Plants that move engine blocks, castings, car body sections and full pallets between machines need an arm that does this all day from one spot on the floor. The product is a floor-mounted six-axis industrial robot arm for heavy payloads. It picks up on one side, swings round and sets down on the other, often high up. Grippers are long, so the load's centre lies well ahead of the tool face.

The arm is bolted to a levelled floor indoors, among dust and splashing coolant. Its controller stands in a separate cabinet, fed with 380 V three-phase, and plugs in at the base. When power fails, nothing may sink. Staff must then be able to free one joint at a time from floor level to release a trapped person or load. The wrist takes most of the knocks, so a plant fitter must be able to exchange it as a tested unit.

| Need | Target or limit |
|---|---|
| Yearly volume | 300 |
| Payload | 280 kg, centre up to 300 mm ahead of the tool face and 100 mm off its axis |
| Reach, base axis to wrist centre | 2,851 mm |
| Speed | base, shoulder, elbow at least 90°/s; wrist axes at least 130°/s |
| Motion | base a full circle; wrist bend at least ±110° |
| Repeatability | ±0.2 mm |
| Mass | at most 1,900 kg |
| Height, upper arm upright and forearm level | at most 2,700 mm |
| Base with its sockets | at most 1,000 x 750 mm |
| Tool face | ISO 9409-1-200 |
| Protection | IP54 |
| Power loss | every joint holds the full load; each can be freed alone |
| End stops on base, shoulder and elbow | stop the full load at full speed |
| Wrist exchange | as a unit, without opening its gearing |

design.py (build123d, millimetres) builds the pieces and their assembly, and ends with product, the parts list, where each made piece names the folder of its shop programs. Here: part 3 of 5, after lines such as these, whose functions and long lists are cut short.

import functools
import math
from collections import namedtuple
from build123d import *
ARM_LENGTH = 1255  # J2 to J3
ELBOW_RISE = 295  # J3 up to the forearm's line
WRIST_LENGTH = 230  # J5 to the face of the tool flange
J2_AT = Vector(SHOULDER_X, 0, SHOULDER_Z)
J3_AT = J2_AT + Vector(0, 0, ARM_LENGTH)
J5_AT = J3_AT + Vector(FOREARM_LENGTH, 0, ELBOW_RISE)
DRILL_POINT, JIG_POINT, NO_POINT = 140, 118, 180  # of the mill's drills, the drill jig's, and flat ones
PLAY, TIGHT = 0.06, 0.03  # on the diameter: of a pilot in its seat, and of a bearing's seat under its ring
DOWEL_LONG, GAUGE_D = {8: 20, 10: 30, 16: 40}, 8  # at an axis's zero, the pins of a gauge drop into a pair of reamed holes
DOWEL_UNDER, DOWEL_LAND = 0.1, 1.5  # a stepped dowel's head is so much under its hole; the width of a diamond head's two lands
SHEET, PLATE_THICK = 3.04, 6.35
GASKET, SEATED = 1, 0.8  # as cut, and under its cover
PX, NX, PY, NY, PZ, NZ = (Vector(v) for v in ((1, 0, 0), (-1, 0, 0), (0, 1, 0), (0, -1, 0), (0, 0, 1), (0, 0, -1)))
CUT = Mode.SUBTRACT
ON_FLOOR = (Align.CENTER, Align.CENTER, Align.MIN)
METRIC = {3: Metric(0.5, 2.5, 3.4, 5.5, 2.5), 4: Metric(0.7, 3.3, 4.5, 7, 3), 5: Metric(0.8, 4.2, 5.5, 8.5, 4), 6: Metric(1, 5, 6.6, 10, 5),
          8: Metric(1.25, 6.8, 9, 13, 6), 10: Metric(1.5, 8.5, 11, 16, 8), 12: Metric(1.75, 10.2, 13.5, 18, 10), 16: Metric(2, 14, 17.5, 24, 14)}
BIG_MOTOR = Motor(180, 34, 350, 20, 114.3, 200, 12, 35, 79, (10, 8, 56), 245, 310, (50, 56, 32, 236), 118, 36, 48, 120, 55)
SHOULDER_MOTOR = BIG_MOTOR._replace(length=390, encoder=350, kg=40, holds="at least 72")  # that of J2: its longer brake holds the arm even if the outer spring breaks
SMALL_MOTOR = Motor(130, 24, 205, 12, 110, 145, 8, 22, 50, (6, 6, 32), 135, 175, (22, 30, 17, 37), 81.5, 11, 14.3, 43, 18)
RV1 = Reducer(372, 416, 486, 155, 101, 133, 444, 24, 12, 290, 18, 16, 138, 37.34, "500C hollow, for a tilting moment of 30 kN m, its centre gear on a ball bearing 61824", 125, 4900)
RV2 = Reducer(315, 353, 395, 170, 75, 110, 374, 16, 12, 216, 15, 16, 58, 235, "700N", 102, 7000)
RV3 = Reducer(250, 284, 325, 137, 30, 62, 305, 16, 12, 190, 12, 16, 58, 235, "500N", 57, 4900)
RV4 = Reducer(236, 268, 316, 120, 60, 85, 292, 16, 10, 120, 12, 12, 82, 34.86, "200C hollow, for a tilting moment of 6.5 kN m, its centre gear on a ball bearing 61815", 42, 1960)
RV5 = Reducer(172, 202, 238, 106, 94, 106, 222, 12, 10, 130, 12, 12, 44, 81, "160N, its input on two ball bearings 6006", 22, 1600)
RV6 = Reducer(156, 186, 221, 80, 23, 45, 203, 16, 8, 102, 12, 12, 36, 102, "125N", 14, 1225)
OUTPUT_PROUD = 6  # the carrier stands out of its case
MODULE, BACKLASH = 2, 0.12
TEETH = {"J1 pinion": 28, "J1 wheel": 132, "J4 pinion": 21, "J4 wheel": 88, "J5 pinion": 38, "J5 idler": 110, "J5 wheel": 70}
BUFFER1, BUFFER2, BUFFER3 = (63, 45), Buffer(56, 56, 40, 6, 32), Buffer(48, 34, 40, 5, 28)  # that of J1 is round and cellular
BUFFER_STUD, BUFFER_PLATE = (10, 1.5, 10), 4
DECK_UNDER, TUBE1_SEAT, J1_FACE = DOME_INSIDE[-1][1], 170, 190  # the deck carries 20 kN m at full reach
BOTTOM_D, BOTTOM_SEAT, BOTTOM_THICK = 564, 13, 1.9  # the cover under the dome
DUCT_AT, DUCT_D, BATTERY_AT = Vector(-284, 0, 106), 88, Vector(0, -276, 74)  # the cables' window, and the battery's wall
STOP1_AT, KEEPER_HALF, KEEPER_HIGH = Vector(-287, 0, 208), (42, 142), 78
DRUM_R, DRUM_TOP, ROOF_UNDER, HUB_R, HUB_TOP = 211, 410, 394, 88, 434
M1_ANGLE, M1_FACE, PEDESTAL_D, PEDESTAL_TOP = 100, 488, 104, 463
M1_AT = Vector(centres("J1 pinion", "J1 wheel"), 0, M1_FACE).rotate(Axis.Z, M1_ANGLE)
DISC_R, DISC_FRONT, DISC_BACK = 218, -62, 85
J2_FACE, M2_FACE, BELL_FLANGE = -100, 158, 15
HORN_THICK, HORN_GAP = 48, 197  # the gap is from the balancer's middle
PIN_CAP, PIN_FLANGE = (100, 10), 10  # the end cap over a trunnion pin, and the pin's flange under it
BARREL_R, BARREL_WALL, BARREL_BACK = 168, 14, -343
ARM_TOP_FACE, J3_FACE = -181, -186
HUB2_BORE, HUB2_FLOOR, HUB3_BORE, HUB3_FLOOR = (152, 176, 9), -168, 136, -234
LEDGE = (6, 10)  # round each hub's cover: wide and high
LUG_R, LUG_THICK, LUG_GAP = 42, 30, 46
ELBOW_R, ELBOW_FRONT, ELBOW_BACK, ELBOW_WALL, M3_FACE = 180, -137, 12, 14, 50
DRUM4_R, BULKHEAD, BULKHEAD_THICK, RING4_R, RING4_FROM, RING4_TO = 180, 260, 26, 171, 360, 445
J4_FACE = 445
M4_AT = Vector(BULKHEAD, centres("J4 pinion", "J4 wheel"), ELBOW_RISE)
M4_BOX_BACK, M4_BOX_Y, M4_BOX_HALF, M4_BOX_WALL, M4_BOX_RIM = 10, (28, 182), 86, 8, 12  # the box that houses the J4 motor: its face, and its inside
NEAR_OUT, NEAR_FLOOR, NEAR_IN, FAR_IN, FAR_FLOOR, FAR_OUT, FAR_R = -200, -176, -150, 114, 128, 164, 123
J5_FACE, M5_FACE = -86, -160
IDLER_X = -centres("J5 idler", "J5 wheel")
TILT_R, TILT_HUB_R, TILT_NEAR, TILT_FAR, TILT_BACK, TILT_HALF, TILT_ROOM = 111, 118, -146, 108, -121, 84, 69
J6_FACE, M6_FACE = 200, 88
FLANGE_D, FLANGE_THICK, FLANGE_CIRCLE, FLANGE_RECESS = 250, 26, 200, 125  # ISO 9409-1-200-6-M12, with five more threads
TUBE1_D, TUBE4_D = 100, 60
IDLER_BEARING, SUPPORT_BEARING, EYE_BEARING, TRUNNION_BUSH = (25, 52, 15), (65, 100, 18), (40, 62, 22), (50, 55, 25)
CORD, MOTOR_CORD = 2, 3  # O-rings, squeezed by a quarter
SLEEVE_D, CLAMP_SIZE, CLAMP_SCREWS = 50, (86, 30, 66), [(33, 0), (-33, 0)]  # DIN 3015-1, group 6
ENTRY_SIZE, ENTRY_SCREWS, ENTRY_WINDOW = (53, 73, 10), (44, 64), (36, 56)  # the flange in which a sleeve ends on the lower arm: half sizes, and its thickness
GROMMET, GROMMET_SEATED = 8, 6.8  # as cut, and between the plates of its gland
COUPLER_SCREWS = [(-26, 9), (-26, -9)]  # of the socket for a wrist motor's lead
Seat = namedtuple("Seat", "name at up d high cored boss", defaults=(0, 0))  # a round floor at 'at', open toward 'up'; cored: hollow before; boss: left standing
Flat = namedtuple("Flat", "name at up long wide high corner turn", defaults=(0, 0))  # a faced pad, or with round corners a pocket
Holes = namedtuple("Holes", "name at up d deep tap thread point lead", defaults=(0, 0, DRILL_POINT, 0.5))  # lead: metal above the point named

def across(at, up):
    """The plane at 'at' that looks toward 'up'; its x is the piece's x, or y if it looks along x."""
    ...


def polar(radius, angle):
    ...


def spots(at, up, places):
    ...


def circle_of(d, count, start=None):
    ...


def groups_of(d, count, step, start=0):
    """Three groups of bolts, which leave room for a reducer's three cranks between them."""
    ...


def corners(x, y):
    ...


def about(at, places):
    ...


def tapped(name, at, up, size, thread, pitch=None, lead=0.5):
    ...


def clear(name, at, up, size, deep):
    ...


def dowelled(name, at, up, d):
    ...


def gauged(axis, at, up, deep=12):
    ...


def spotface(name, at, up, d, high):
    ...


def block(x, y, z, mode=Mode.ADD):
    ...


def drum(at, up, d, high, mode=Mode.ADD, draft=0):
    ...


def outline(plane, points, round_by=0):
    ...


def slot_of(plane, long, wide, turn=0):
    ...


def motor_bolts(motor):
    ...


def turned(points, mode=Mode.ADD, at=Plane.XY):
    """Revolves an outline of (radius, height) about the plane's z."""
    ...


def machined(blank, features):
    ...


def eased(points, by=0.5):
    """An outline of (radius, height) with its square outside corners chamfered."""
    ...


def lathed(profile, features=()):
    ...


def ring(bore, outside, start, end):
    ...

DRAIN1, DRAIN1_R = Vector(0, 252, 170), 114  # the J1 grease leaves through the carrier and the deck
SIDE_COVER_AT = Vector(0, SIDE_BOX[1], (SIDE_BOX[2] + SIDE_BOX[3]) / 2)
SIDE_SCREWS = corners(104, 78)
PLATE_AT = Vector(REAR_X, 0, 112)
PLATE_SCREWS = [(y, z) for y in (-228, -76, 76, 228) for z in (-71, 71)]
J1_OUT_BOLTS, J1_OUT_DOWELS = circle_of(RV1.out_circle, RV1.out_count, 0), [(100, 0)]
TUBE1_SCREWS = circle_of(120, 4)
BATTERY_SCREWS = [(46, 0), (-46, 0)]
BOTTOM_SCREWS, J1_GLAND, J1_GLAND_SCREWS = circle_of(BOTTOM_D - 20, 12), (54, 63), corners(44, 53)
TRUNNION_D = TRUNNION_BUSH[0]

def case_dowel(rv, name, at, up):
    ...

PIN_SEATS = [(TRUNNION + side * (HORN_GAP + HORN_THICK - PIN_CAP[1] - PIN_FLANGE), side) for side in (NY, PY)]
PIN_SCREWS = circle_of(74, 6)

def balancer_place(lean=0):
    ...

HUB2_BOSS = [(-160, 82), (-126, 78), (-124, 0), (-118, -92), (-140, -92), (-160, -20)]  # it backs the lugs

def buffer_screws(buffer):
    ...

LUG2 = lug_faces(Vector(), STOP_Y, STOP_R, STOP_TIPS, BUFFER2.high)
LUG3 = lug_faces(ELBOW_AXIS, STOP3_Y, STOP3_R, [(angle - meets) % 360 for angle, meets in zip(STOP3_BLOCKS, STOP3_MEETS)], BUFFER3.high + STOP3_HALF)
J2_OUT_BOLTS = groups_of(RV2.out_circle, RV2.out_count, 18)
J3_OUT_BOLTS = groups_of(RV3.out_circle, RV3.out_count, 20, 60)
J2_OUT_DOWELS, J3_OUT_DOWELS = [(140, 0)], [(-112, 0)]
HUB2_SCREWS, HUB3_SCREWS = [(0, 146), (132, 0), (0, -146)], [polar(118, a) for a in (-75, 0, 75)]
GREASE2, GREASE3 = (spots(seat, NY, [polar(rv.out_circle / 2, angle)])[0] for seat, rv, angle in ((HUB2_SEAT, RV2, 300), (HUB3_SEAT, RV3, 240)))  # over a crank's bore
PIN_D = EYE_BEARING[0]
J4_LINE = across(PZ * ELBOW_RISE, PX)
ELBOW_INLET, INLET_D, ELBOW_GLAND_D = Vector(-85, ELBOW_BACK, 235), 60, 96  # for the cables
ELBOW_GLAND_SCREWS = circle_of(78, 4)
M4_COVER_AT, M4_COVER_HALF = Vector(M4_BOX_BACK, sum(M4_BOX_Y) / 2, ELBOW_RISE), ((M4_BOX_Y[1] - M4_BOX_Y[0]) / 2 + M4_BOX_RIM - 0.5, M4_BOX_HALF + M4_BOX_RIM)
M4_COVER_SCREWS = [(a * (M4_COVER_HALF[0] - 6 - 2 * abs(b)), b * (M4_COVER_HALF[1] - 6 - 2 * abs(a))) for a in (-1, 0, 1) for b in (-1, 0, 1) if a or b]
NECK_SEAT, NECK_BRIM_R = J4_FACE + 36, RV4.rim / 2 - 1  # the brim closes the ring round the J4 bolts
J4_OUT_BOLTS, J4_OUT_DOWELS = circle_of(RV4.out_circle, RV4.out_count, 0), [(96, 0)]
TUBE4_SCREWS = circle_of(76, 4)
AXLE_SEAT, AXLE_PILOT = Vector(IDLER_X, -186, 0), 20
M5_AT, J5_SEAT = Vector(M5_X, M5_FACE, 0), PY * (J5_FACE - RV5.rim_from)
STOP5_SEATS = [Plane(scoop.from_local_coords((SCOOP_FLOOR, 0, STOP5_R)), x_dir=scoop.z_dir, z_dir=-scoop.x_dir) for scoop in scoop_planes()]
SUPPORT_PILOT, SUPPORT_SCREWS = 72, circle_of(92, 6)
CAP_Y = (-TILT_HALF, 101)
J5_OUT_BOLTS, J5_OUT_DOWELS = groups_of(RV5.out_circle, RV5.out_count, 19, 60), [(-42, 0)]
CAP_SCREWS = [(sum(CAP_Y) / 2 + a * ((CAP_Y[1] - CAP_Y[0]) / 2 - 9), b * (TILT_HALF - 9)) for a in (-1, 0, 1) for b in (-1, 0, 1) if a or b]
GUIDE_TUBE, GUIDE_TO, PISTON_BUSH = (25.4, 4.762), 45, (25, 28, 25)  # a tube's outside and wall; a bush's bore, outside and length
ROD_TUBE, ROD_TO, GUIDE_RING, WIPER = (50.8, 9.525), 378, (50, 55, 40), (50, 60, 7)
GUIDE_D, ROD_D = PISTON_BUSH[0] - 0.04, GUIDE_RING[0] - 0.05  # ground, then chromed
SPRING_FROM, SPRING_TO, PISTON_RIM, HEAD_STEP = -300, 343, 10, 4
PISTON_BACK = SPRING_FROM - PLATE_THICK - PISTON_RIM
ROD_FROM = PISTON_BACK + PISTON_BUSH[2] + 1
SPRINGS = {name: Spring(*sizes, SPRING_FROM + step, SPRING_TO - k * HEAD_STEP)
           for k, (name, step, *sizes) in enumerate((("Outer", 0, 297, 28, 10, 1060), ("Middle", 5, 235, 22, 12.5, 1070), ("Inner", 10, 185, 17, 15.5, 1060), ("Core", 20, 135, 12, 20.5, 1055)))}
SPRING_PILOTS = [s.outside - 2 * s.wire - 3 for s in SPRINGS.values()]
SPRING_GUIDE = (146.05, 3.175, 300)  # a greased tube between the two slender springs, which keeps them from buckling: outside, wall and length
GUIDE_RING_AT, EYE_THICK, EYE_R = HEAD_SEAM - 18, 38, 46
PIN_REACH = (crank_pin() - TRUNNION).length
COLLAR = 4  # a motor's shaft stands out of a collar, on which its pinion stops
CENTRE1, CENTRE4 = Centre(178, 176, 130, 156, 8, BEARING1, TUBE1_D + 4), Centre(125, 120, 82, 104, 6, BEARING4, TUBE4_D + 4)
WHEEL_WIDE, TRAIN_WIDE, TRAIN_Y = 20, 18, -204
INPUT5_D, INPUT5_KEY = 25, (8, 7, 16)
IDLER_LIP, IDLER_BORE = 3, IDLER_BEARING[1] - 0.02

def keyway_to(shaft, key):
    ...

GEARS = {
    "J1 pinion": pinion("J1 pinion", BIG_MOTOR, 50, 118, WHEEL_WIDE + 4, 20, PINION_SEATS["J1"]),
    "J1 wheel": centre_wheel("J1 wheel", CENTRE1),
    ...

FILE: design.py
def toothed(gear):
    """The blank with involute teeth of 20 degrees, one of them on x, and its keyway."""
    pitch_r = MODULE * gear.teeth / 2
    base_r, tip_r, root_r = pitch_r * math.cos(math.radians(20)), pitch_r + MODULE + 0.2, pitch_r - 1.25 * MODULE
    involute = lambda r: math.degrees(math.sqrt(max(r * r / base_r**2 - 1, 0)) - math.acos(min(base_r / r, 1)))
    half_gap = lambda r: 90 / gear.teeth + math.degrees(BACKLASH / 2 / pitch_r) + involute(r) - involute(pitch_r)
    level = lambda r, angle: Vector(*polar(r, angle), gear.start - 0.2)
    radii, rim = (pitch_r - 0.9 * MODULE, pitch_r, tip_r), []
    for k in range(gear.teeth):
        gap = (k + 0.5) * 360 / gear.teeth
        down, up = ([level(r, gap + way * half_gap(r)) for r in radii[::way]] for way in (-1, 1))
        root = [down[2], *(level(root_r + 0.05, gap + way * math.degrees(0.32 * MODULE / root_r)) for way in (-1, 1)), up[0]]
        rim += [Edge.make_three_point_arc(*down), *(Edge.make_line(a, b) for a, b in zip(root, root[1:])), Edge.make_three_point_arc(*up),
                Edge.make_line(up[2], level(tip_r, gap + 360 / gear.teeth - half_gap(tip_r)))]
    gaps = Face(Wire.make_circle(tip_r + 2, Plane.XY.offset(gear.start - 0.2)), [Wire(rim)])
    with BuildPart() as wheel:
        add(lathed(gear.blank, gear.cuts))
        add(Solid.extrude(gaps, PZ * (gear.end - gear.start + 0.4)), mode=CUT, clean=False)
        if gear.key:
            block((0, gear.key[1]), (-gear.key[0] / 2, gear.key[0] / 2), (-1, gear.key[2]), CUT)
    return wheel.part


def make_j1_pinion():
    return toothed(GEARS["J1 pinion"])


def make_j1_wheel():
    return toothed(GEARS["J1 wheel"])


def make_j4_pinion():
    return toothed(GEARS["J4 pinion"])


def make_j4_wheel():
    return toothed(GEARS["J4 wheel"])


def make_j5_pinion():
    return toothed(GEARS["J5 pinion"])


def make_j5_idler():
    return toothed(GEARS["J5 idler"])


def make_j5_wheel():
    return toothed(GEARS["J5 wheel"])


# ================================================================ turned pieces: outlines of (radius, height)
TUBE_FLANGE, TUBE1_BORE, TUBE1_LONG, TUBE4_BORE, TUBE4_LONG = 8, 88.9, 270, 50.8, 237
TUBE_GROOVE = (15, 18)  # for the O-ring that keeps the grease from running out along the tube


def cable_tube(d, bore, flange, long):
    """Its far end has the lead-in that the lip seal asks."""
    points = eased([(bore / 2, 0), (flange / 2, 0), (flange / 2, TUBE_FLANGE), (d / 2, TUBE_FLANGE), (d / 2, long - 6), (d / 2 - 2, long), (bore / 2, long)], 0.8)
    neck, root = points.index((d / 2, TUBE_FLANGE)) + 1, d / 2 - 0.75 * CORD
    return [*points[:neck], (d / 2, TUBE_GROOVE[0]), *((root, z) for z in TUBE_GROOVE), (d / 2, TUBE_GROOVE[1]), *points[neck:]]


TUBE1 = cable_tube(TUBE1_D, TUBE1_BORE, 138, TUBE1_LONG)
TUBE1_CUTS = [clear("screws", spots(Vector(), PZ, TUBE1_SCREWS), NZ, 6, TUBE_FLANGE)]
TUBE4 = cable_tube(TUBE4_D, TUBE4_BORE, 93, TUBE4_LONG)
TUBE4_CUTS = [clear("screws", spots(Vector(), PZ, TUBE4_SCREWS), NZ, 5, TUBE_FLANGE)]


def make_j1_cable_tube():
    return lathed(TUBE1, TUBE1_CUTS)


def make_j4_cable_tube():
    return lathed(TUBE4, TUBE4_CUTS)


AXLE_FOOT = AXLE_SEAT.Y - TRAIN_Y + IDLER_LIP
AXLE = eased([(5.5, -7), (AXLE_PILOT / 2 - 0.015, -7), (AXLE_PILOT / 2 - 0.015, 0), (16, 0), (16, AXLE_FOOT), (IDLER_BEARING[0] / 2, AXLE_FOOT),
              (IDLER_BEARING[0] / 2, AXLE_FOOT + IDLER_BEARING[2] - 0.5), (5.5, AXLE_FOOT + IDLER_BEARING[2] - 0.5)])


def make_idler_axle():
    return lathed(AXLE)


SUPPORT_FLANGE, SUPPORT_SHOULDER, SUPPORT_R = 12, FAR_FLOOR - TILT_FAR - 0.5, SUPPORT_BEARING[0] / 2 - 0.01  # the bearing floats on it
SUPPORT = eased([(24, -SUPPORT_FLANGE), (56, -SUPPORT_FLANGE), (56, 0), (SUPPORT_PILOT / 2, 0), (SUPPORT_PILOT / 2, SUPPORT_SHOULDER), (SUPPORT_R, SUPPORT_SHOULDER),
                 (SUPPORT_R, SUPPORT_SHOULDER + SUPPORT_BEARING[2] + 1), (24, SUPPORT_SHOULDER + SUPPORT_BEARING[2] + 1)], 1)
SUPPORT_CUTS = [clear("screws", spots(NZ * SUPPORT_FLANGE, PZ, SUPPORT_SCREWS), NZ, 8, SUPPORT_FLANGE)]


LINER_LONG = SUPPORT_FLANGE + SUPPORT_SHOULDER + SUPPORT_BEARING[2] + 1
LINER = [(25, -5), (31, -5), (32, -4), (32, 0), (24.05, 0), (24.05, LINER_LONG - 2), (23.4, LINER_LONG), (22, LINER_LONG), (20, LINER_LONG - 4), (20, 3), (21.5, -2)]


def make_support_shaft():
    return lathed(SUPPORT, SUPPORT_CUTS)


def make_cable_liner():  # the J6 motor's lead turns in it
    return lathed(LINER)


FLANGE_FACE, FLANGE_FLOOR, FLANGE_HEADS = WRIST_LENGTH - J6_FACE, WRIST_LENGTH - J6_FACE - 8, 10
J6_OUT_BOLTS, J6_OUT_DOWELS = groups_of(RV6.out_circle, RV6.out_count, 22.5), [polar(62, a) for a in (60, -60)]
TOOL_HOLES = spots(PZ * FLANGE_FACE, PZ, circle_of(FLANGE_CIRCLE, 12, 90))
FLANGE = eased([(0, 0), ((RV6.output + PLAY) / 2, 0), ((RV6.output + PLAY) / 2, -4), (92, -4), (92, FLANGE_FACE - FLANGE_THICK), (FLANGE_D / 2, FLANGE_FACE - FLANGE_THICK),
                (FLANGE_D / 2, FLANGE_FACE), (FLANGE_RECESS / 2, FLANGE_FACE), (FLANGE_RECESS / 2, FLANGE_FLOOR), (0, FLANGE_FLOOR)], 1)
FLANGE_CUTS = [
    spotface("carrier bolt heads", spots(PZ * FLANGE_HEADS, PZ, J6_OUT_BOLTS), PZ, 21, FLANGE_FLOOR - FLANGE_HEADS + 1),
    clear("carrier bolts", spots(PZ * FLANGE_HEADS, PZ, J6_OUT_BOLTS), PZ, RV6.out_bolt, FLANGE_HEADS),
    tapped("tool screws", TOOL_HOLES[1:], PZ, 12, 18),
    Holes("tool dowel", TOOL_HOLES[:1], PZ, 12, 18),
    dowelled("carrier", spots(Vector(), NZ, J6_OUT_DOWELS), NZ, 10),
    gauged("J6", Vector(FLANGE_D / 2, 0, FLANGE_FACE - FLANGE_THICK / 2), PX, 10),
]


def make_tool_flange():
    return lathed(FLANGE, FLANGE_CUTS)


# The pins slide in through the horns, each on a flange with six screws, under a flush end cap that is painted over
# The screws clamp with 130 kN, which holds the flange down against 2 kN m; the balancer asks 1.0.
TRUNNION_R, TRUNNION_LONG = TRUNNION_D / 2 - 0.025, HORN_THICK - PIN_CAP[1] + 26
TRUNNION_PIN = eased([(0, 0), (PIN_CAP[0] / 2 - 0.5, 0), (PIN_CAP[0] / 2 - 0.5, PIN_FLANGE), (TRUNNION_R, PIN_FLANGE), (TRUNNION_R, TRUNNION_LONG), (0, TRUNNION_LONG)], 1)
PIN_LONG = LUG_GAP + 2 * LUG_THICK
PIN_R, PIN_GROOVE = PIN_D / 2 - 0.01, (LUG_THICK / 2 - 5, LUG_THICK / 2 + 5)  # the set screw stands in the groove
ROD_PIN = [(0, 0), (PIN_R - 1, 0), (PIN_R, 1), (PIN_R, PIN_GROOVE[0]), *((PIN_D / 2 - 2, z) for z in PIN_GROOVE), (PIN_R, PIN_GROOVE[1]), (PIN_R, PIN_LONG - 1), (PIN_R - 1, PIN_LONG), (0, PIN_LONG)]
PIN_CUTS = [tapped("puller", [Vector()], NZ, 10, 16)]
TRUNNION_CUTS = [*PIN_CUTS, clear("screws", spots(Vector(), NZ, PIN_SCREWS), NZ, 8, PIN_FLANGE)]


def make_trunnion_pin():
    return lathed(TRUNNION_PIN, TRUNNION_CUTS)


def make_rod_pin():
    return lathed(ROD_PIN, PIN_CUTS)


PISTON_R, PISTON_LEVELS = 136, [PISTON_RIM, *(s.start - PISTON_BACK for s in list(SPRINGS.values())[1:]), 48]
PISTON_PILOTS = [*SPRING_PILOTS[:2], SPRING_GUIDE[0] - 2 * SPRING_GUIDE[1] - 0.3, SPRING_PILOTS[3]]  # the guide stands on the third
PISTON = eased([(PISTON_BUSH[1] / 2, 0), (PISTON_R, 0), (PISTON_R, PISTON_RIM), *((d / 2, z) for k, d in enumerate(PISTON_PILOTS) for z in PISTON_LEVELS[k:k + 2]),
                (ROD_D / 2 + 0.15, PISTON_LEVELS[-1]), (ROD_D / 2 + 0.15, ROD_FROM - PISTON_BACK), (PISTON_BUSH[1] / 2, ROD_FROM - PISTON_BACK)], 1)
EYE_LONG, EYE_THREAD, EYE_SHANK = PIN_REACH - ROD_TO, (36, 4), 45
ROD_CUTS = [tapped("eye", [PZ * (ROD_TO - ROD_FROM)], PZ, EYE_THREAD[0], EYE_SHANK + 7, EYE_THREAD[1])]


def make_piston():
    return lathed(PISTON)


def make_spring_seat():  # it carries the outer spring's whole end; a piece of its own, since the lathe can't swing a piston so wide
    with BuildPart() as seat:
        with BuildSketch():
            Circle(SPRINGS["Outer"].outside / 2 + 0.5)
            Circle(SPRING_PILOTS[0] / 2 + 0.4, mode=CUT)
        extrude(amount=PLATE_THICK)
    return seat.part


def make_piston_rod():  # chromed, since paint would not last in the guide ring
    return lathed(ring(ROD_TUBE[0] - 2 * ROD_TUBE[1], ROD_D, 0, ROD_TO - ROD_FROM), ROD_CUTS)


BREATHER_THREAD = (18, 1.5)
GUIDE_CUTS = [tapped("breather", [Vector()], NZ, BREATHER_THREAD[0], 14, BREATHER_THREAD[1])]


def make_guide_tube():  # it also vents the hollow rod
    return lathed(ring(GUIDE_TUBE[0] - 2 * GUIDE_TUBE[1], GUIDE_D, 0, GUIDE_TO - BARREL_BACK), GUIDE_CUTS)


EYE_NECK = [(0, -EYE_SHANK), (15, -EYE_SHANK), (18, 3 - EYE_SHANK), (18, -9), (15.2, -9), (15.2, 0), (27, 0), (27, 56)]
EYE_BALL = [(r, EYE_LONG + z) for r, z in (polar(EYE_R, a) for a in (-14, 40, 90))]
EYE_FLATS_FROM = 10
EYE_CUTS = [
    *(Flat("flat", side * (EYE_THICK / 2) + PZ * (EYE_FLATS_FROM + 90), side, 100, 180, EYE_R - EYE_THICK / 2 + 1) for side in (PY, NY)),
    Seat("bearing lip", Vector(0, -EYE_THICK / 2 - 0.5, EYE_LONG), PY, EYE_BEARING[1] - 5, EYE_THICK + 1),
    Seat("bearing seat", Vector(0, -EYE_BEARING[2] / 2, EYE_LONG), PY, EYE_BEARING[1] - 0.03, (EYE_THICK + EYE_BEARING[2]) / 2, EYE_BEARING[1] - 5),
]


def eye_blank():
    with BuildPart() as eye:
        with BuildSketch(Plane.XZ):
            with BuildLine():
                Polyline((0, EYE_BALL[2][1]), *EYE_NECK, EYE_BALL[0])
                ThreePointArc(*EYE_BALL[:2], (0, EYE_BALL[2][1]))
            make_face()
        revolve(axis=Axis.Z)
    return eye.part


def make_rod_eye():
    return machined(eye_blank(), EYE_CUTS)


def coil(spring):
    return lathed(ring(spring.outside - 2 * spring.wire, spring.outside, 0, spring.end - spring.start))


def make_outer_spring():
    return coil(SPRINGS["Outer"])


def make_middle_spring():
    return coil(SPRINGS["Middle"])


def make_inner_spring():
    return coil(SPRINGS["Inner"])


def make_core_spring():
    return coil(SPRINGS["Core"])


def make_spring_guide():
    outside, wall, long = SPRING_GUIDE
    return lathed(ring(outside - 2 * wall, outside, 0, long))


# ================================================================ sheet covers and their gaskets
def sheet(shape, thick, screws, size, windows=()):
    with BuildPart() as cover:
        with BuildSketch():
            add(shape)
            with Locations(*screws):
                Circle(METRIC[size].clear / 2, mode=CUT)
            for window in windows:
                add(window, mode=CUT)
        extrude(amount=thick)
    return cover.part


def panel(half_x, half_y, corner=4, at=(0, 0)):
    return outline(Plane((*at, 0)), corners(half_x, half_y), corner)


def disc(d, at=(0, 0)):
    with BuildSketch(Plane((*at, 0))) as shape:
        Circle(d / 2)
    return shape.sketch


def make_shoulder_cover():
    with BuildSketch() as shape:
        with Locations((0, HUB2_BORE[2])):
            Ellipse(HUB2_BORE[0] - 5 - LEDGE[0], HUB2_BORE[1] - 5 - LEDGE[0])
        add(outline(Plane.XY, [(-170, 86), *((x + 3, y + math.copysign(3, y)) for x, y in (HUB2_BOSS[1], HUB2_BOSS[3])), (-170, -96)], 4), mode=CUT)
    return sheet(shape.sketch, SHEET, HUB2_SCREWS, 6)


def make_elbow_cover():
    return sheet(disc(2 * (HUB3_BORE - 4 - LEDGE[0])), SHEET, HUB3_SCREWS, 6, [disc(18, (GREASE3.X, GREASE3.Z - ARM_LENGTH))])


SIDE_PANEL, REAR_PANEL, CAP_PANEL = (113, 86), (246, 79), ((CAP_Y[1] - CAP_Y[0]) / 2 - 1, TILT_HALF - 1, 7, (sum(CAP_Y) / 2, 0))


def make_side_cover():
    return sheet(panel(*SIDE_PANEL), SHEET, SIDE_SCREWS, 6)


def make_side_cover_gasket():
    return sheet(panel(*SIDE_PANEL), GASKET, SIDE_SCREWS, 6, [panel(95, 62, 16)])


def make_wrist_cap():
    return sheet(panel(*CAP_PANEL), SHEET, CAP_SCREWS, 5)


def make_wrist_cap_gasket():
    return sheet(panel(*CAP_PANEL), GASKET, CAP_SCREWS, 5, [panel(77, TILT_ROOM, 14, CAP_PANEL[3])])


def make_bottom_cover():
    return sheet(disc(BOTTOM_D), BOTTOM_THICK, BOTTOM_SCREWS, 6)


def make_bottom_cover_gasket():
    return sheet(disc(BOTTOM_D), GASKET, BOTTOM_SCREWS, 6, [disc(BOTTOM_D - 40)])


M4_COUPLER = Pos(0, 40) * Rot(0, 0, 90) * Rot(0, 180, 0)  # the J4 motor's socket, on the inside of its cover; it looks up
M4_COVER_CUTS = [tapped("socket screws", [(M4_COUPLER * Pos(*p)).position for p in COUPLER_SCREWS], NZ, 4, PLATE_THICK + 1.5)]


def motor_cover_blank():
    return sheet(panel(*M4_COVER_HALF, 11), PLATE_THICK, M4_COVER_SCREWS, 5)


def make_j4_motor_cover():
    return machined(motor_cover_blank(), M4_COVER_CUTS)


def make_j4_motor_cover_gasket():
    return sheet(panel(*M4_COVER_HALF, 11), GASKET, M4_COVER_SCREWS, 5, [panel(M4_COVER_HALF[0] - M4_BOX_RIM, M4_BOX_HALF, 12)])


# the plate is seen from behind, its y down; cut-outs and holes of heavy-duty housings, size 24 B, on end
SOCKET_AT, SOCKET_WINDOW, SOCKET_SCREWS = [(x, 0) for x in (-190, -115, -40)], (56, 17.5), corners(65, 16)
BUTTON_AT, BUTTON_D = [(12 + 30 * (k // 3), 30 * (k % 3) - 42) for k in range(6)], 16  # one for each brake
BOARD_AT, BOARD_SIZE, BOARD_THICK, BOARD_SCREWS, STANDOFF = (150, 0), (140, 110), 1.6, corners(65, 50), (4.2, 12)
BOARD_INLET, BOARD_BATTERY, BOARD_BACKUP = (-62, 24), (60, -20), (60, 14)  # its sockets
BOARD_BUTTONS, BOARD_BRAKES = ([(x, 38 - 16 * k) for k in range(6)] for x in (-40, 20))
BATTERY_SIZE, EARTH_AT = (70, 36, 20), (27, 48)
PLATE_CUTS = [
    tapped("socket screws", spots(PZ * PLATE_THICK, PZ, [p for at in SOCKET_AT for p in about(at, corners(*SOCKET_SCREWS[0][::-1]))]), PZ, 4, PLATE_THICK + 1.5),
    tapped("earth screw", spots(PZ * PLATE_THICK, PZ, [EARTH_AT]), PZ, 5, PLATE_THICK + 1.7),
    Holes("standoffs", spots(PZ * PLATE_THICK, PZ, about(BOARD_AT, BOARD_SCREWS)), PZ, STANDOFF[0], PLATE_THICK + 1),
]


def connector_blank():
    return sheet(panel(*REAR_PANEL), PLATE_THICK, PLATE_SCREWS, 6, [*(panel(*SOCKET_WINDOW[::-1], 3, at) for at in SOCKET_AT), *(disc(BUTTON_D + 0.3, at) for at in BUTTON_AT)])


def make_connector_plate():
    return machined(connector_blank(), PLATE_CUTS)


def make_connector_plate_gasket():
    return sheet(panel(*REAR_PANEL), GASKET, PLATE_SCREWS, 6, [panel(233, 62, 10)])


# A gland is a grommet between two steel plates: its screws squeeze the rubber by 15%, which grips each cable and seals it
# The finished harness is laid in with its plugs on: they pass through the wide opening of each plate, each cable goes sideways into its notch, and the grommet is slit from each hole to its rim.
SQUEEZE, SLIT, LEAD_D, HYBRID_D = 1.5, 0.3, 6, 12
J1_OPENING, ELBOW_OPENING = 70, 47
CABLE_D = {(k, power): (16 if k < 3 else 11) if power else 7 for k in range(6) for power in (True, False)} | {"earth": LEAD_D, "battery": LEAD_D}  # by axis: power and brake, or encoder


def round_about(cables, d, start):
    """Places along the inside of a circle, clockwise and with even gaps."""
    radii = [(d - CABLE_D[cable]) / 2 for cable in cables]
    spans = [2 * math.degrees(math.asin(CABLE_D[cable] / 2 / r)) for cable, r in zip(cables, radii)]
    gap = (360 - sum(spans)) / len(cables)
    return {cable: polar(r, start - sum(spans[:k]) - spans[k] / 2 - k * gap) for k, (cable, r) in enumerate(zip(cables, radii))}


IN_DUCT = round_about([*((k, power) for k in range(6) for power in (False, True)), "earth", "battery"], DUCT_D - 2, 287)
IN_TUBE = {cable: at for cable, at in IN_DUCT.items() if cable != "battery"}
IN_SLEEVE = {(2, True): (0, 0)} | {cable: polar(16, 45 * k) for k, cable in enumerate([(3, True), (3, False), (4, True), (4, False), (2, False), (5, True), (5, False), "earth"])}
IN_UPPER_SLEEVE = {cable: at for cable, at in IN_SLEEVE.items() if cable != "earth"}
IN_ELBOW = round_about([(k, power) for k in (3, 4, 5) for power in (True, False)], INLET_D - 2, 13)


def lanes(places):
    return [disc(CABLE_D[cable], at) for cable, at in places.items()]


def ray(at, long, wide):
    """A strip that runs so far from a place, straight away from the middle."""
    way = Vector(at).normalized()
    return outline(Plane(Vector(at) + way * (long / 2), x_dir=way, z_dir=PZ), corners(abs(long) / 2, wide / 2))


def grommet(shape, screws, places):
    return sheet(shape, GROMMET, screws, 6, [*lanes(places), *(ray(at, 60, SLIT) for at in places.values())])


def gland_plate(shape, screws, places, opening):
    notches = [cut for cable, at in places.items() for cut in (disc(CABLE_D[cable] + 1, at), ray(at, -8, CABLE_D[cable] + 1))]
    return sheet(shape, PLATE_THICK, screws, 6, [disc(opening), *notches])


def make_duct_grommet():
    return grommet(panel(*J1_GLAND, 12), J1_GLAND_SCREWS, IN_DUCT)


def make_j1_grommet():  # without the battery's hole
    return grommet(panel(*J1_GLAND, 12), J1_GLAND_SCREWS, IN_TUBE)


def make_j1_gland_plate():
    return gland_plate(panel(*J1_GLAND, 12), J1_GLAND_SCREWS, IN_DUCT, J1_OPENING)


def make_elbow_grommet():
    return grommet(disc(ELBOW_GLAND_D), ELBOW_GLAND_SCREWS, IN_ELBOW)


def make_elbow_gland_plate():
    return gland_plate(disc(ELBOW_GLAND_D), ELBOW_GLAND_SCREWS, IN_ELBOW, ELBOW_OPENING)


def make_j4_grommet():  # the cables turn in it; it is slit, and goes in after their sockets
    with BuildPart() as liner:
        turned(ring(36, TUBE4_BORE + SQUEEZE, 0, GROMMET))
        extrude(ray((10, 0), 30, SLIT), GROMMET, mode=CUT)
    return liner.part


def make_brake_board():
    return sheet(panel(BOARD_SIZE[0] / 2, BOARD_SIZE[1] / 2, 2), BOARD_THICK, BOARD_SCREWS, 3)


# ================================================================ bought: servo motors, z from the mounting face to the rear
def groove(bore, cord, face, way, at=(0, 0)):
    """A face groove for an O-ring; 'way' points into the metal."""
    turned(ring(bore, bore + 2.8 * cord, face - way, face + way * 0.75 * cord), CUT, Plane((*at, 0)))


def motor_section(motor, z, less=0):
    """The frame: a square with a notch at each corner for the screws, and two flutes in each side."""
    half, inner = motor.side / 2 - less, motor.side / 2 - motor.notch
    side = [(half, -inner), *((half - deep, way * y) for way, row in ((-1, (0, 1, 2, 3)), (1, (3, 2, 1, 0))) for deep, y in [((0, inner - 8), (4, inner - 11), (4, inner - 19), (0, inner - 22))[k] for k in row]), (half, inner), (inner, inner)]
    return outline(Plane.XY.offset(z), [tuple(Vector(p).rotate(Axis.Z, 90 * k))[:2] for k in range(4) for p in side])


def add_key(shaft, key, middle):
    extrude(slot_of(across(Vector(shaft / 2 - 3, 0, middle), PX), key[2], key[0], 90), keyway_to(shaft, key) - 0.3 - shaft / 2 + 3)

def make_stator(motor):
    wide, long, high, at = motor.box
    half, journal = motor.side / 2, motor.shaft / 2 + 3
    with BuildPart() as stator:
        extrude(motor_section(motor, motor.flange), motor.encoder - motor.flange)
        with BuildPart():
            Box(motor.side, motor.side, motor.flange, align=ON_FLOOR)
            Cylinder(motor.corner, motor.flange, align=ON_FLOOR, mode=Mode.INTERSECT)
            with Locations(*motor_bolts(motor)):
                Hole(METRIC[motor.bolt].clear / 2)
        turned([(0, 0), (motor.pilot / 2, 0), (motor.pilot / 2, 1.3 - COLLAR), (motor.pilot / 2 - 0.8, 0.5 - COLLAR), (0, 0.5 - COLLAR)])
        extrude(outline(across(Vector(half - 5, 0, at), PX), corners(wide / 2, long / 2), 4), high + 5)  # terminal box, or the angled outlet from which the small motor's lead runs rearward along its side
        groove(motor.pilot + 4.5, MOTOR_CORD, 0, 1)
        bore, brake = 0.3 * motor.side, 0.38 * motor.side
        turned([(0, -COLLAR), (journal + 0.03, -COLLAR), (journal + 0.03, motor.flange + 10), (bore, motor.flange + 10), (bore, motor.brake - 12), (journal + 0.03, motor.brake - 12),
                (journal + 0.03, motor.brake), (brake, motor.brake), (brake, motor.encoder), (0, motor.encoder)], CUT)
    return stator.part


def rotor_cuts(motor):
    return [tapped("centre hole", [NZ * motor.shaft_length], NZ, motor.bolt, 19)]


def make_rotor(motor):
    r, journal, magnets = motor.shaft / 2, motor.shaft / 2 + 3, 0.3 * motor.side - 1
    with BuildPart() as rotor:
        turned([(0, -motor.shaft_length), (r - 1, -motor.shaft_length), (r, 1 - motor.shaft_length), (r, -COLLAR), (journal, -COLLAR), (journal, motor.flange + 10.1), (magnets, motor.flange + 10.1),
                (magnets, motor.brake - 12.1), (journal, motor.brake - 12.1), (journal, motor.encoder - 4), (5, motor.encoder - 4), (5, motor.encoder + 12), (0, motor.encoder + 12)])
        add_key(motor.shaft, motor.key, 5 + motor.key[2] / 2 - motor.shaft_length)
    return machined(rotor.part, rotor_cuts(motor))


def make_brake(motor):
    return lathed(ring(motor.shaft + 7, 0.76 * motor.side, motor.brake, motor.encoder - 6))


def make_encoder(motor):
    """With its cap, and on the large motor its plug; the small motor's encoder shares the motor's lead."""
    with BuildPart() as encoder:
        extrude(motor_section(motor, motor.encoder, 2), motor.length - motor.encoder - 6)
        extrude(motor_section(motor, motor.length - 6, 6), 6)
        drum(PZ * motor.encoder, PZ, 10.2, 13, CUT)
        if motor is not SMALL_MOTOR:
            drum(PZ * motor.length, PZ, 20, 16)
    return encoder.part


PLUG_NECK, PLUG_LONG = 64, 46
COUPLER_HALF, COUPLER_AXIS, COUPLER_THREAD, COUPLER_PLUG = (20, 15), 16, (23, 1, 12), 58


def make_motor_plug():
    """Angled power and brake plug, from the terminal box along z and then along x."""
    with BuildPart() as plug:
        with BuildLine(Plane.XZ) as path:
            FilletPolyline((0, 0), (0, PLUG_NECK), (PLUG_LONG, PLUG_NECK), radius=18)
        sweep(disc(26), path.line)
        drum(Vector(), PZ, 34, 12)
        drum(Vector(PLUG_LONG, 0, PLUG_NECK), NX, 31, 16)
    return plug.part


def make_lead_socket():
    """Keyed M23 hybrid socket on a foot: power and encoder cable enter at its side, and it looks along x."""
    with BuildPart() as socket:
        add(sheet(panel(26, COUPLER_HALF[1], 3, (-6, 0)), 3, COUPLER_SCREWS, 4))
        extrude(panel(*COUPLER_HALF, 3), 2 * COUPLER_AXIS - 1)
        drum(Vector(COUPLER_HALF[0], 0, COUPLER_AXIS), PX, COUPLER_THREAD[0], COUPLER_THREAD[2])
    return socket.part


def make_lead_plug():
    r, deep = COUPLER_THREAD[0] / 2, COUPLER_THREAD[2]
    return lathed([(r, 0), (13.5, 0), (13.5, 18), (12, 20), (12, 44), (9, 48), (9, COUPLER_PLUG), (0, COUPLER_PLUG), (0, deep), (r, deep)])


# ================================================================ bought: cycloidal reducers, z from the output face inward
MAIN_WIDE, LIP_SEAL = 14, (8, 8, 9)  # the seal's height, where it starts, and its width
OUT_BOLTS = {RV1: J1_OUT_BOLTS, RV2: J2_OUT_BOLTS, RV3: J3_OUT_BOLTS, RV4: J4_OUT_BOLTS, RV5: J5_OUT_BOLTS, RV6: J6_OUT_BOLTS}
OUT_DOWELS = {RV1: J1_OUT_DOWELS, RV2: J2_OUT_DOWELS, RV3: J3_OUT_DOWELS, RV4: J4_OUT_DOWELS, RV5: J5_OUT_DOWELS, RV6: J6_OUT_DOWELS}
CRANKS = {RV2: (52, 216, 60), RV3: (46, 190, 0), RV5: (28, 118, 0), RV6: (20, 80, 60)}  # three bores between the bolt groups: their size, their circle, the angle of the first
SEAT_SIDE = {RV1: 1, RV2: -1, RV3: 1, RV4: 1, RV5: -1, RV6: 1}  # 1: the housing meets the rim from the rear
CENTRES = {RV1: CENTRE1, RV4: CENTRE4}
INPUT_WEB = 12
CASE_SUNK = 9  # the J6 case bolts lie in counterbores
INPUT5_BEARING, INPUT5_SEATS = (30, 55, 13), (14, RV5.length - 17)
CENTRE_FROM = 50  # a centre gear's shoulder, which stands on the bearing in its carrier


def main_bearings(rv):
    return 20, rv.length - 10 - MAIN_WIDE


def rim_seat(rv):
    return rv.rim_to if SEAT_SIDE[rv] > 0 else rv.rim_from


def case_grooves(rv):
    """The middles of the O-rings on the case's body: in the housing's pilot, and on J2 in the bell's too."""
    return [rim_seat(rv) + 7 * SEAT_SIDE[rv], *[rv.length - 10] * (rv is RV2)]


def case_cuts(rv):
    bolts, dowel = circle_of(rv.case_circle, rv.case_count), case_dowel(rv, "case", PZ * rim_seat(rv), PZ * SEAT_SIDE[rv])
    return [clear("bolts", spots(PZ * rv.rim_to, PZ, bolts), PZ, rv.case_bolt, rv.rim_to - rv.rim_from), dowel._replace(deep=dowel.deep - 1, point=NO_POINT),
            *[spotface("heads", spots(PZ * (rv.rim_from + CASE_SUNK), PZ, bolts), NZ, 14, CASE_SUNK + 1)] * (rv is RV6)]


def make_reducer_case(rv):
    r, (front, rear) = rv.output / 2, main_bearings(rv)
    outside = [(rv.body / 2, OUTPUT_PROUD), (rv.body / 2, rv.rim_from), (rv.rim / 2, rv.rim_from), (rv.rim / 2, rv.rim_to)] + [(rv.body / 2, rv.rim_to), (rv.body / 2, rv.length)] * (rv.length > rv.rim_to)
    inside = [(r + 6, rv.length), (r + 6, rear), (r - 6, rear), (r - 6, front + MAIN_WIDE), (r + 6, front + MAIN_WIDE), (r + 6, 17), (r + LIP_SEAL[0], 17), (r + LIP_SEAL[0], OUTPUT_PROUD)]
    with BuildPart() as case:
        turned(eased(outside + inside, 0.8))
        for z in case_grooves(rv):
            turned(ring(rv.body - 1.5 * CORD, rv.body + 2, z - 0.7 * CORD, z + 0.7 * CORD), CUT)
    return machined(case.part, case_cuts(rv))


def crank_bores(rv):
    return circle_of(CRANKS[rv][1], 3, CRANKS[rv][2])


def face_seals(rv):
    """The bore of the O-rings on the carrier's face, and where they lie: between the grease and the bolts. The J5 bolts stand in the grease."""
    whole = {RV1: 2 * DRAIN1_R + 24, RV4: RV4.bore + 5, RV5: RV5.output - 15}
    return (whole[rv], [(0, 0)]) if rv in whole else (CRANKS[rv][0] + 5, crank_bores(rv))


def carrier_cuts(rv):
    at = spots(Vector(), PZ, OUT_BOLTS[rv])
    cuts = [clear("bolts", at, NZ, rv.out_bolt, rv.length) if rv is RV5 else tapped("bolts", at, NZ, rv.out_bolt, 1.5 * rv.out_bolt + 6)]
    dowel = dowelled("carrier", spots(Vector(), PZ, OUT_DOWELS[rv]), NZ, 8 if rv is RV5 else 10)
    cuts.append(dowel._replace(deep=dowel.deep - 1, point=NO_POINT))
    if rv in CRANKS:
        cuts.append(Holes("crank bores", spots(Vector(), PZ, crank_bores(rv)), NZ, CRANKS[rv][0], rv.length))
    return cuts + [Holes("drain", [PY * DRAIN1_R], NZ, 16, rv.length)] * (rv is RV1)


def make_reducer_carrier(rv):
    r, end, (front, rear) = rv.output / 2, rv.length - 4, main_bearings(rv)
    outside = [(r, 0), (r, front), (r - 12, front), (r - 12, rear + MAIN_WIDE), (r - 4, rear + MAIN_WIDE), (r - 4, end)]
    if rv in CENTRES:
        c = CENTRES[rv]
        seat, floor = c.bearing[1] / 2, CENTRE_FROM - c.bearing[2]
        mouth = [(c.flange / 2 + 2, end), (c.flange / 2 + 2, c.at - 20), (seat, c.at - 20)] if c.at - 20 < end else [(seat, end)]
        inside = [*mouth, (seat, floor), (rv.bore / 2, floor), (rv.bore / 2, 0)]
    elif rv is RV5:
        seat, (deep, outer) = INPUT5_BEARING[1] / 2, INPUT5_SEATS
        inside = [(seat, end), (seat, outer), (rv.bore / 2, outer), (rv.bore / 2, deep + INPUT5_BEARING[2]), (seat, deep + INPUT5_BEARING[2]), (seat, deep), (24, deep), (24, deep - 2), (0, deep - 2), (0, 0)]
    else:
        inside = [(rv.bore / 2, end), (rv.bore / 2, 13.9), (0, 13.9), (0, 0)]
    with BuildPart() as carrier:
        turned(eased(outside + inside, 0.8))
        bore, places = face_seals(rv)
        for at in places:
            groove(bore - 1, CORD, 0, 1, at)
    return machined(carrier.part, carrier_cuts(rv))


def make_main_bearing(rv):
    return lathed(eased(ring(rv.output - 23.96, rv.output + 12, 0, MAIN_WIDE), 0.8))


def centre_cuts(centre):
    return [tapped("wheel screws", spots(PZ * centre.at, PZ, circle_of(centre.circle, 6)), PZ, centre.bolt, 19)]


def make_centre_gear(rv, journal_from):
    c = CENTRES[rv]
    start, end, journal = CENTRE_FROM - c.bearing[2], journal_from + c.bearing[2], c.bearing[0] / 2 + 0.01
    shoulder, body = c.bearing[0] / 2 + 2.5, c.bearing[1] / 2 - 1
    return lathed(eased([(c.bore / 2, start), (journal, start), (journal, CENTRE_FROM), (shoulder, CENTRE_FROM), (shoulder, CENTRE_FROM + 3), (body, CENTRE_FROM + 3), (body, c.at - 18),
                         (c.flange / 2, c.at - 18), (c.flange / 2, c.at), (c.pilot / 2, c.at), (c.pilot / 2, journal_from), (journal, journal_from), (journal, end), (c.bore / 2, end)]), centre_cuts(c))


def make_input_gear(rv, motor, face):
    """It comes loose with the reducer: a keyed sleeve, which a screw draws against the motor's collar."""
    r, end, floor = rv.bore / 2 - 1, face - COLLAR, face - motor.shaft_length - 2
    with BuildPart() as sleeve:
        screw = METRIC[motor.bolt]
        turned(eased([(screw.head / 2 + 1, 16), (r, 16), (r, end), (motor.shaft / 2, end), (motor.shaft / 2, floor), (screw.clear / 2, floor), (screw.clear / 2, floor - INPUT_WEB), (screw.head / 2 + 1, floor - INPUT_WEB)]))
        block((0, keyway_to(motor.shaft, motor.key)), (-motor.key[0] / 2, motor.key[0] / 2), (floor, end + 1), CUT)
    return sleeve.part


INPUT5_SHOULDER = J5_FACE - TRAIN_Y
INPUT5_CUTS = [tapped("wheel screw", [PZ * (INPUT5_SHOULDER + TRAIN_WIDE - 1)], PZ, 8, 19)]


def make_input_shaft():
    end = INPUT5_SHOULDER + TRAIN_WIDE - 1
    with BuildPart() as shaft:
        journal, sun, (deep, outer) = INPUT5_BEARING[0] / 2, RV5.bore / 2 - 1, INPUT5_SEATS
        inner = deep + INPUT5_BEARING[2]
        turned(eased([(0, deep), (journal, deep), (journal, inner), (17.5, inner), (17.5, inner + 3), (sun, inner + 3), (sun, outer - 3), (17.5, outer - 3), (17.5, outer), (journal, outer),
                      (journal, INPUT5_SHOULDER), (INPUT5_D / 2, INPUT5_SHOULDER), (INPUT5_D / 2, end), (0, end)], 0.4))
        add_key(INPUT5_D, INPUT5_KEY, (INPUT5_SHOULDER + end) / 2)
    return machined(shaft.part, INPUT5_CUTS)


# ================================================================ bought: bearings, seals, screws and fittings
def make_bearing_ring(size, outer):
    bore, outside, wide = size
    split, ball = bore / 2 + 0.16 * (outside - bore), 0.06 * (outside - bore)
    race = lambda r: [(r, 0), (r, 0.3 * wide), (r - ball, 0.4 * wide), (r - ball, 0.6 * wide), (r, 0.7 * wide), (r, wide)]
    return lathed([(outside / 2, wide), (outside / 2, 0), *race(split + 0.02)] if outer else [(bore / 2, wide), (bore / 2, 0), *race(split)])


def make_wave_spring(wave):
    """As fitted, with its crests 0.2 into the faces that they press on."""
    rise, count = wave.fitted + 0.4 - wave.strip, 8 * wave.waves
    rims = [Edge.make_spline([Vector(*polar(r, 360 * k / count), rise * (1 - math.cos(k * math.pi / 4)) / 2 - 0.2) for k in range(count)], periodic=True)
            for r in (wave.outside / 2 - wave.wide, wave.outside / 2)]
    with BuildPart() as spring:
        add(Solid.extrude(Face.make_surface_from_curves(*rims), PZ * wave.strip))
    return spring.part


def make_lip_seal(size, bite, tight=0):
    r, high, wide = size[0] / 2, (size[1] + tight - size[0]) / 2, size[2]
    section = [(0.93, 0), (1, 0.1), (1, 0.9), (0.93, 1), (0.74, 1), (0.72, 0.28), (0.36, 0.28), (0.34, 0.56), (0.44, 0.66), (0.4, 0.95), (0.26, 0.95), (-bite / high, 0.72), (0.24, 0.28), (0.26, 0)]
    return lathed([(r + a * high, b * wide) for a, b in section])


def make_o_ring(bore, cord):
    with BuildPart() as seal:
        Torus((bore + cord) / 2, cord / 2)
    return seal.part


def make_eye_bearing(outer):
    bore, outside, wide = EYE_BEARING
    with BuildPart() as part:
        if outer:
            turned(eased(ring(bore, outside, -wide / 2, wide / 2)))
            Sphere(26.53, mode=CUT)
        else:
            Sphere(26.5)
            Cylinder(23, bore)
            Cylinder(30, bore, mode=Mode.INTERSECT)
            Hole(bore / 2)
    return part.part


def add_socket(key, top, deep):
    with BuildSketch(Plane.XY.offset(top)) as socket:
        RegularPolygon(key / 2, 6, major_radius=False)
    extrude(socket.sketch, -deep, mode=CUT)


@functools.cache
def make_screw(standard, size, long):
    r, metric = size / 2, METRIC.get(size)
    shank = [(0, -long), (r - 0.6, -long), (r, 0.6 - long), (r, 0)]
    with BuildPart() as screw:
        if standard == "ISO4762":
            turned([*shank, (metric.head / 2, 0), (metric.head / 2, 0.9 * size), (0.44 * metric.head, size), (0, size)])
            add_socket(metric.key, size, 0.55 * size)
        elif standard == "ISO7380":
            head, high = {5: (4.75, 2.75), 6: (5.25, 3.3)}[size]
            turned([*shank, (head, 0), (head, 0.15 * high), (0.9 * head, 0.4 * high), (0.7 * head, 0.76 * high), (0.44 * head, high), (0, high)])
            add_socket(size - 2, high, 0.63 * high)
        else:
            turned([*shank, (0, 0)])
            add_socket(min(size / 2, 12), 0, 0.39 * long)
    return screw.part


def make_dowel(d):
    return lathed(eased(ring(0, d + 0.01, 0, DOWEL_LONG[d]), 0.8))


def make_stepped_dowel(d):
    """Its shank is pressed in, and its head has play."""
    shank, head, long = (d + 0.01) / 2, (d - DOWEL_UNDER) / 2, DOWEL_LONG[d]
    return lathed(eased([(0, 0), (shank, 0), (shank, long / 2), (head, long / 2), (head, long), (0, long)], 0.8))


def make_diamond_dowel(d):
    """It only clocks its joint: the head bears on two lands along y, and is free along x."""
    head, half, wide, land = (d - DOWEL_UNDER) / 2, DOWEL_LONG[d] / 2, 0.4 * d, DOWEL_LAND / 2
    tip = math.sqrt(head**2 - land**2) / (1 - land / wide)
    with BuildPart() as pin:
        add(make_stepped_dowel(d))
        with BuildSketch(Plane.XY.offset(half)):
            Circle(d)
            Polygon((wide, 0), (0, tip), (-wide, 0), (0, -tip), align=None, mode=CUT)
        extrude(amount=half, mode=CUT)
    return pin.part


def make_bush(bore, outside, long):
    return lathed(eased(ring(bore, outside + 0.04, 0, long)))


def make_wiper():
    r, outside, wide = WIPER[0] / 2, WIPER[1] / 2 + 0.05, WIPER[2]
    return lathed([(r + 1.5, 0), (outside - 0.5, 0), (outside, 0.5), (outside, wide), (r + 2, wide), (r + 0.6, wide + 3), (r - 0.4, wide + 3), (r + 1, wide - 2)])


def make_harness_clamp():
    """Its two halves and its cover plate as one; the sleeve runs along y."""
    with BuildPart() as clamp:
        add(sheet(panel(CLAMP_SIZE[0] / 2, CLAMP_SIZE[1] / 2), CLAMP_SIZE[2], CLAMP_SCREWS, 6))
        drum(Vector(0, -CLAMP_SIZE[1], CLAMP_SIZE[2] / 2), PY, SLEEVE_D, 2 * CLAMP_SIZE[1], CUT)
    return clamp.part


def make_harness_flange(places):
    """Split, with a socket that grips the sleeve and an insert that has one hole for each cable."""
    with BuildPart() as flange:
        add(sheet(panel(*ENTRY_SIZE[:2], 8), ENTRY_SIZE[2], corners(*ENTRY_SCREWS), 6, lanes(places)))
        turned(eased(ring(SLEEVE_D, SLEEVE_D + 16, ENTRY_SIZE[2] - 2, ENTRY_SIZE[2] + 26), 1))
    return flange.part


BUTTON_NUT = (2, 5)  # behind the head, as sold


def make_button_body():
    return lathed([(0, -33), (4.5, -33), (4.5, -26), (7, -26), (7, -15), (BUTTON_D / 2, -15), (BUTTON_D / 2, 0), (9, 0), (9, 1.2), (8.2, 2), (6.1, 2), (6.1, -3.1), (0, -3.1)])


def make_button_cap():
    return lathed(eased(ring(0, 12, -0.5, 2.3), 0.25))


def make_button_nut():
    with BuildPart() as nut:
        with BuildSketch(Plane.XY.offset(-BUTTON_NUT[0])):
            RegularPolygon(9, 6, major_radius=False)
            Circle(BUTTON_D / 2 + 0.04, mode=CUT)
        extrude(amount=BUTTON_NUT[0] - BUTTON_NUT[1])
    return nut.part


def make_grease_nipple(neck=3):
    with BuildPart() as nipple:
        turned([(1.25, -5.5), (4.4, -5.5), (5, -4.9), (5, 0), (3, 0), (3, neck), *((r, neck + z) for r, z in ((2.45, 1.4), (2.45, 2.8), (3.25, 3.8), (3.25, 4.9), (1.6, 7.5), (0, 7.5), (0, 0), (1.25, 0)))])
        with BuildSketch():
            RegularPolygon(5.5, 6, major_radius=False)
            Circle(2, mode=CUT)
        extrude(amount=neck)
    return nipple.part


def make_breather():
    with BuildPart() as breather:
        turned([(5, -10), (BREATHER_THREAD[0] / 2 - 1, -10), (BREATHER_THREAD[0] / 2, -9), (BREATHER_THREAD[0] / 2, 0), (9.5, 0), (9.5, 7), (7, 9), (0, 9), (0, 2), (5, 2)])
        with BuildSketch():
            RegularPolygon(11, 6, major_radius=False)
            Circle(6, mode=CUT)
        extrude(amount=6)
    return breather.part


def make_slider_buffer():
    (d, high), (thread, pitch, long) = BUFFER1, BUFFER_STUD
    return lathed([(0, -long), (thread / 2 - 0.7, -long), (thread / 2, 0.7 - long), (thread / 2, 0), (d / 2, 0), (d / 2, high - 3), (d / 2 - 3, high), (0, high)])


def make_stop_buffer(buffer):
    with BuildPart() as pad:
        add(sheet(panel(buffer.long / 2, buffer.wide / 2), buffer.high, buffer_screws(buffer), buffer.screw))
        chamfer(faces().sort_by(Axis.Z)[-1].outer_wire().edges(), 1.5)
        for x, y in buffer_screws(buffer):
            drum(Vector(x, y, BUFFER_PLATE), PZ, 2 * buffer.screw, buffer.high, CUT)
    return pad.part


def make_pin_cap():
    """A cup, open toward the screws' heads."""
    r, high = PIN_CAP[0] / 2 + 0.1, PIN_CAP[1]
    return lathed([(0, 0), (r, 0), (r, high - 1.5), (r - 0.6, high - 0.5), (r - 2.5, high - 0.5), (r - 2.5, 1.5), (0, 1.5)])


SOCKET_FLANGE, SOCKET_DEEP, BATTERY_EAR = 4, 24, 2
BATTERY_OUTLET, BATTERY_THREAD, BATTERY_PLUG_LONG = Vector(0, BATTERY_SIZE[1] / 2, BATTERY_SIZE[2] / 2), (12, 1, 8), 28


def make_socket():
    """Bulkhead housing with its insert and two locking pegs a side."""
    with BuildPart() as socket:
        add(sheet(panel(70, 21.5), SOCKET_FLANGE, SOCKET_SCREWS, 4))
        extrude(panel(60, 21.5, 5), 28)
        extrude(panel(54, 16.5, 3), -SOCKET_DEEP)
        extrude(outline(Plane.XY.offset(28), corners(56, 17.5), 3), -12, mode=CUT)
        for x, y in corners(40, 21):
            drum(Vector(x, y, 18), PY * math.copysign(1, y), 7, 5)
    return socket.part


def make_battery():
    with BuildPart() as pack:
        add(sheet(panel(52, 8), BATTERY_EAR, BATTERY_SCREWS, 4))
        extrude(panel(BATTERY_SIZE[0] / 2, BATTERY_SIZE[1] / 2), BATTERY_SIZE[2])
        drum(BATTERY_OUTLET, PY, BATTERY_THREAD[0], BATTERY_THREAD[2])
    return pack.part


def make_battery_plug():
    r, deep = BATTERY_THREAD[0] / 2, BATTERY_THREAD[2]
    return lathed([(r, 0), (7.5, 0), (7.5, 11), (6.5, 12), (6.5, 22), (4.5, BATTERY_PLUG_LONG), (0, BATTERY_PLUG_LONG), (0, deep), (r, deep)])


def make_standoff():
    return lathed(ring(3, STANDOFF[0], 0, STANDOFF[1]))


# ================================================================ where everything stands
def frame(at, up, x=None):
    return Location(Plane(at, x_dir=x, z_dir=up) if x else across(at, up))


WORLD, ARM, ELBOW, WRIST, BALANCER = Location(), Pos(J2_AT), Pos(J3_AT), Pos(J5_AT), balancer_place()
NECK, BELL = ELBOW * Location(J4_LINE), frame(J2_AT + PY * DISC_BACK, PY)
GEAR_COVER, CABLE_COVER = WRIST * frame(PY * (NEAR_OUT - SEATED), NY), WRIST * frame(PY * (FAR_OUT + SEATED), PY)
SIDE_COVER, PLATE, CAP = frame(SIDE_COVER_AT + NY * SEATED, NY), frame(PLATE_AT + NX * SEATED, NX), WRIST * frame(PX * (TILT_BACK - SEATED), NX)
UNDER, FLIP = Pos(0, 0, -(GASKET + SEATED) / 2), Rot(180, 0, 0)
PLATE_INSIDE = PLATE * FLIP
ROD_LINE = BALANCER * frame(Vector(), PX)
EYE = BALANCER * frame(PX * ROD_TO, PX, PZ) * Rot(0, 0, 180)

Joint = namedtuple("Joint", "on moves axis reducer place motor mount speed")
JOINTS = {
    "J1": Joint("base", "turret", PZ, RV1, frame(PZ * J1_FACE, PZ), BIG_MOTOR, frame(M1_AT, PZ, PY), 110),
    "J2": Joint("turret", "lower arm", PY, RV2, ARM * frame(PY * J2_FACE, PY), SHOULDER_MOTOR, ARM * frame(PY * M2_FACE, PY, NZ), 100),
    "J3": Joint("lower arm", "elbow", PY, RV3, ELBOW * frame(PY * J3_FACE, PY), BIG_MOTOR, ELBOW * frame(PY * M3_FACE, PY), 100),
    "J4": Joint("elbow", "forearm", PX, RV4, ELBOW * frame(Vector(J4_FACE, 0, ELBOW_RISE), NX), SMALL_MOTOR, ELBOW * frame(M4_AT, NX, PZ), 170),
    "J5": Joint("forearm", "wrist", PY, RV5, WRIST * frame(PY * J5_FACE, NY), SMALL_MOTOR, WRIST * frame(M5_AT, PY), 145),
    "J6": Joint("wrist", "flange", PX, RV6, WRIST * frame(PX * J6_FACE, NX), SMALL_MOTOR, WRIST * frame(PX * M6_FACE, NX), 200),
}
CASE_ON = {"J1": "turret", "J2": "turret", "J3": "elbow", "J4": "elbow", "J5": "forearm", "J6": "wrist"}  # the link that carries case and motor
CARRIER_ON = {"J1": "base", "J2": "lower arm", "J3": "lower arm", "J4": "forearm", "J5": "wrist", "J6": "flange"}
R1, R2, R3, R4, R5, R6 = (j.place for j in JOINTS.values())
M1, M2, M3, M4, M5, M6 = (j.mount for j in JOINTS.values())
ROTOR1, ROTOR2, ROTOR4 = M1 * Rot(0, 0, M1_ANGLE - 90), M2 * Rot(0, 0, -90), M4 * Rot(0, 0, -90)  # turned so that teeth and keys meet
CENTRE1_PLACE, CENTRE4_PLACE = R1 * Rot(0, 0, M1_ANGLE + 180 / TEETH["J1 wheel"]), R4 * Rot(0, 0, 180 / TEETH["J4 wheel"])
WHEEL1, WHEEL4, WHEEL5 = CENTRE1_PLACE * Pos(0, 0, CENTRE1.at), CENTRE4_PLACE * Pos(0, 0, CENTRE4.at), R5 * Pos(0, 0, INPUT5_SHOULDER)
PINION1, PINION4, PINION5 = (rotor * Pos(0, 0, -COLLAR) * FLIP for rotor in (ROTOR1, ROTOR4, M5))
AXLE_PLACE, IDLER = WRIST * frame(AXLE_SEAT, NY), WRIST * frame(Vector(IDLER_X, TRAIN_Y, 0), NY) * Rot(0, 0, 180 / TEETH["J5 idler"])
BEARING1_PLACE, BEARING4_PLACE = Pos(0, 0, ROOF_UNDER), NECK * Pos(0, 0, BULKHEAD + BULKHEAD_THICK) * FLIP
SUPPORT_PLACE, SUPPORT_BEARING_PLACE = WRIST * frame(PY * FAR_FLOOR, NY), WRIST * frame(PY * TILT_FAR, NY)
TUBE1_PLACE, TUBE4_PLACE, FLANGE_PLACE = Pos(0, 0, TUBE1_SEAT - TUBE_FLANGE), NECK * Pos(0, 0, NECK_SEAT + TUBE_FLANGE) * FLIP, WRIST * frame(PX * J6_FACE, PX)
BOARD = PLATE_INSIDE * Pos(*BOARD_AT, STANDOFF[1] - PLATE_THICK)
BATTERY, BOTTOM, KEEPER = frame(BATTERY_AT, NY), frame(PZ * (BOTTOM_SEAT - SEATED), NZ), Pos(STOP1_AT)
BATTERY_PLUG, BUFFERS2, BUFFERS3 = BATTERY * frame(BATTERY_OUTLET, PY), *([ARM * Location(face) for face in lug] for lug in (LUG2, LUG3))
BUFFERS5 = [WRIST * Location(seat) for seat in STOP5_SEATS]
PIN_FLANGES = [frame(at + side * PIN_FLANGE, side) for at, side in PIN_SEATS]
M4_COVER = ELBOW * frame(M4_COVER_AT + NX * SEATED, NX)
SOCKETS = [PLATE * Pos(*at, PLATE_THICK) * Rot(0, 0, 90) for at in SOCKET_AT]
BUTTONS = [PLATE * Pos(*at, PLATE_THICK) for at in BUTTON_AT]
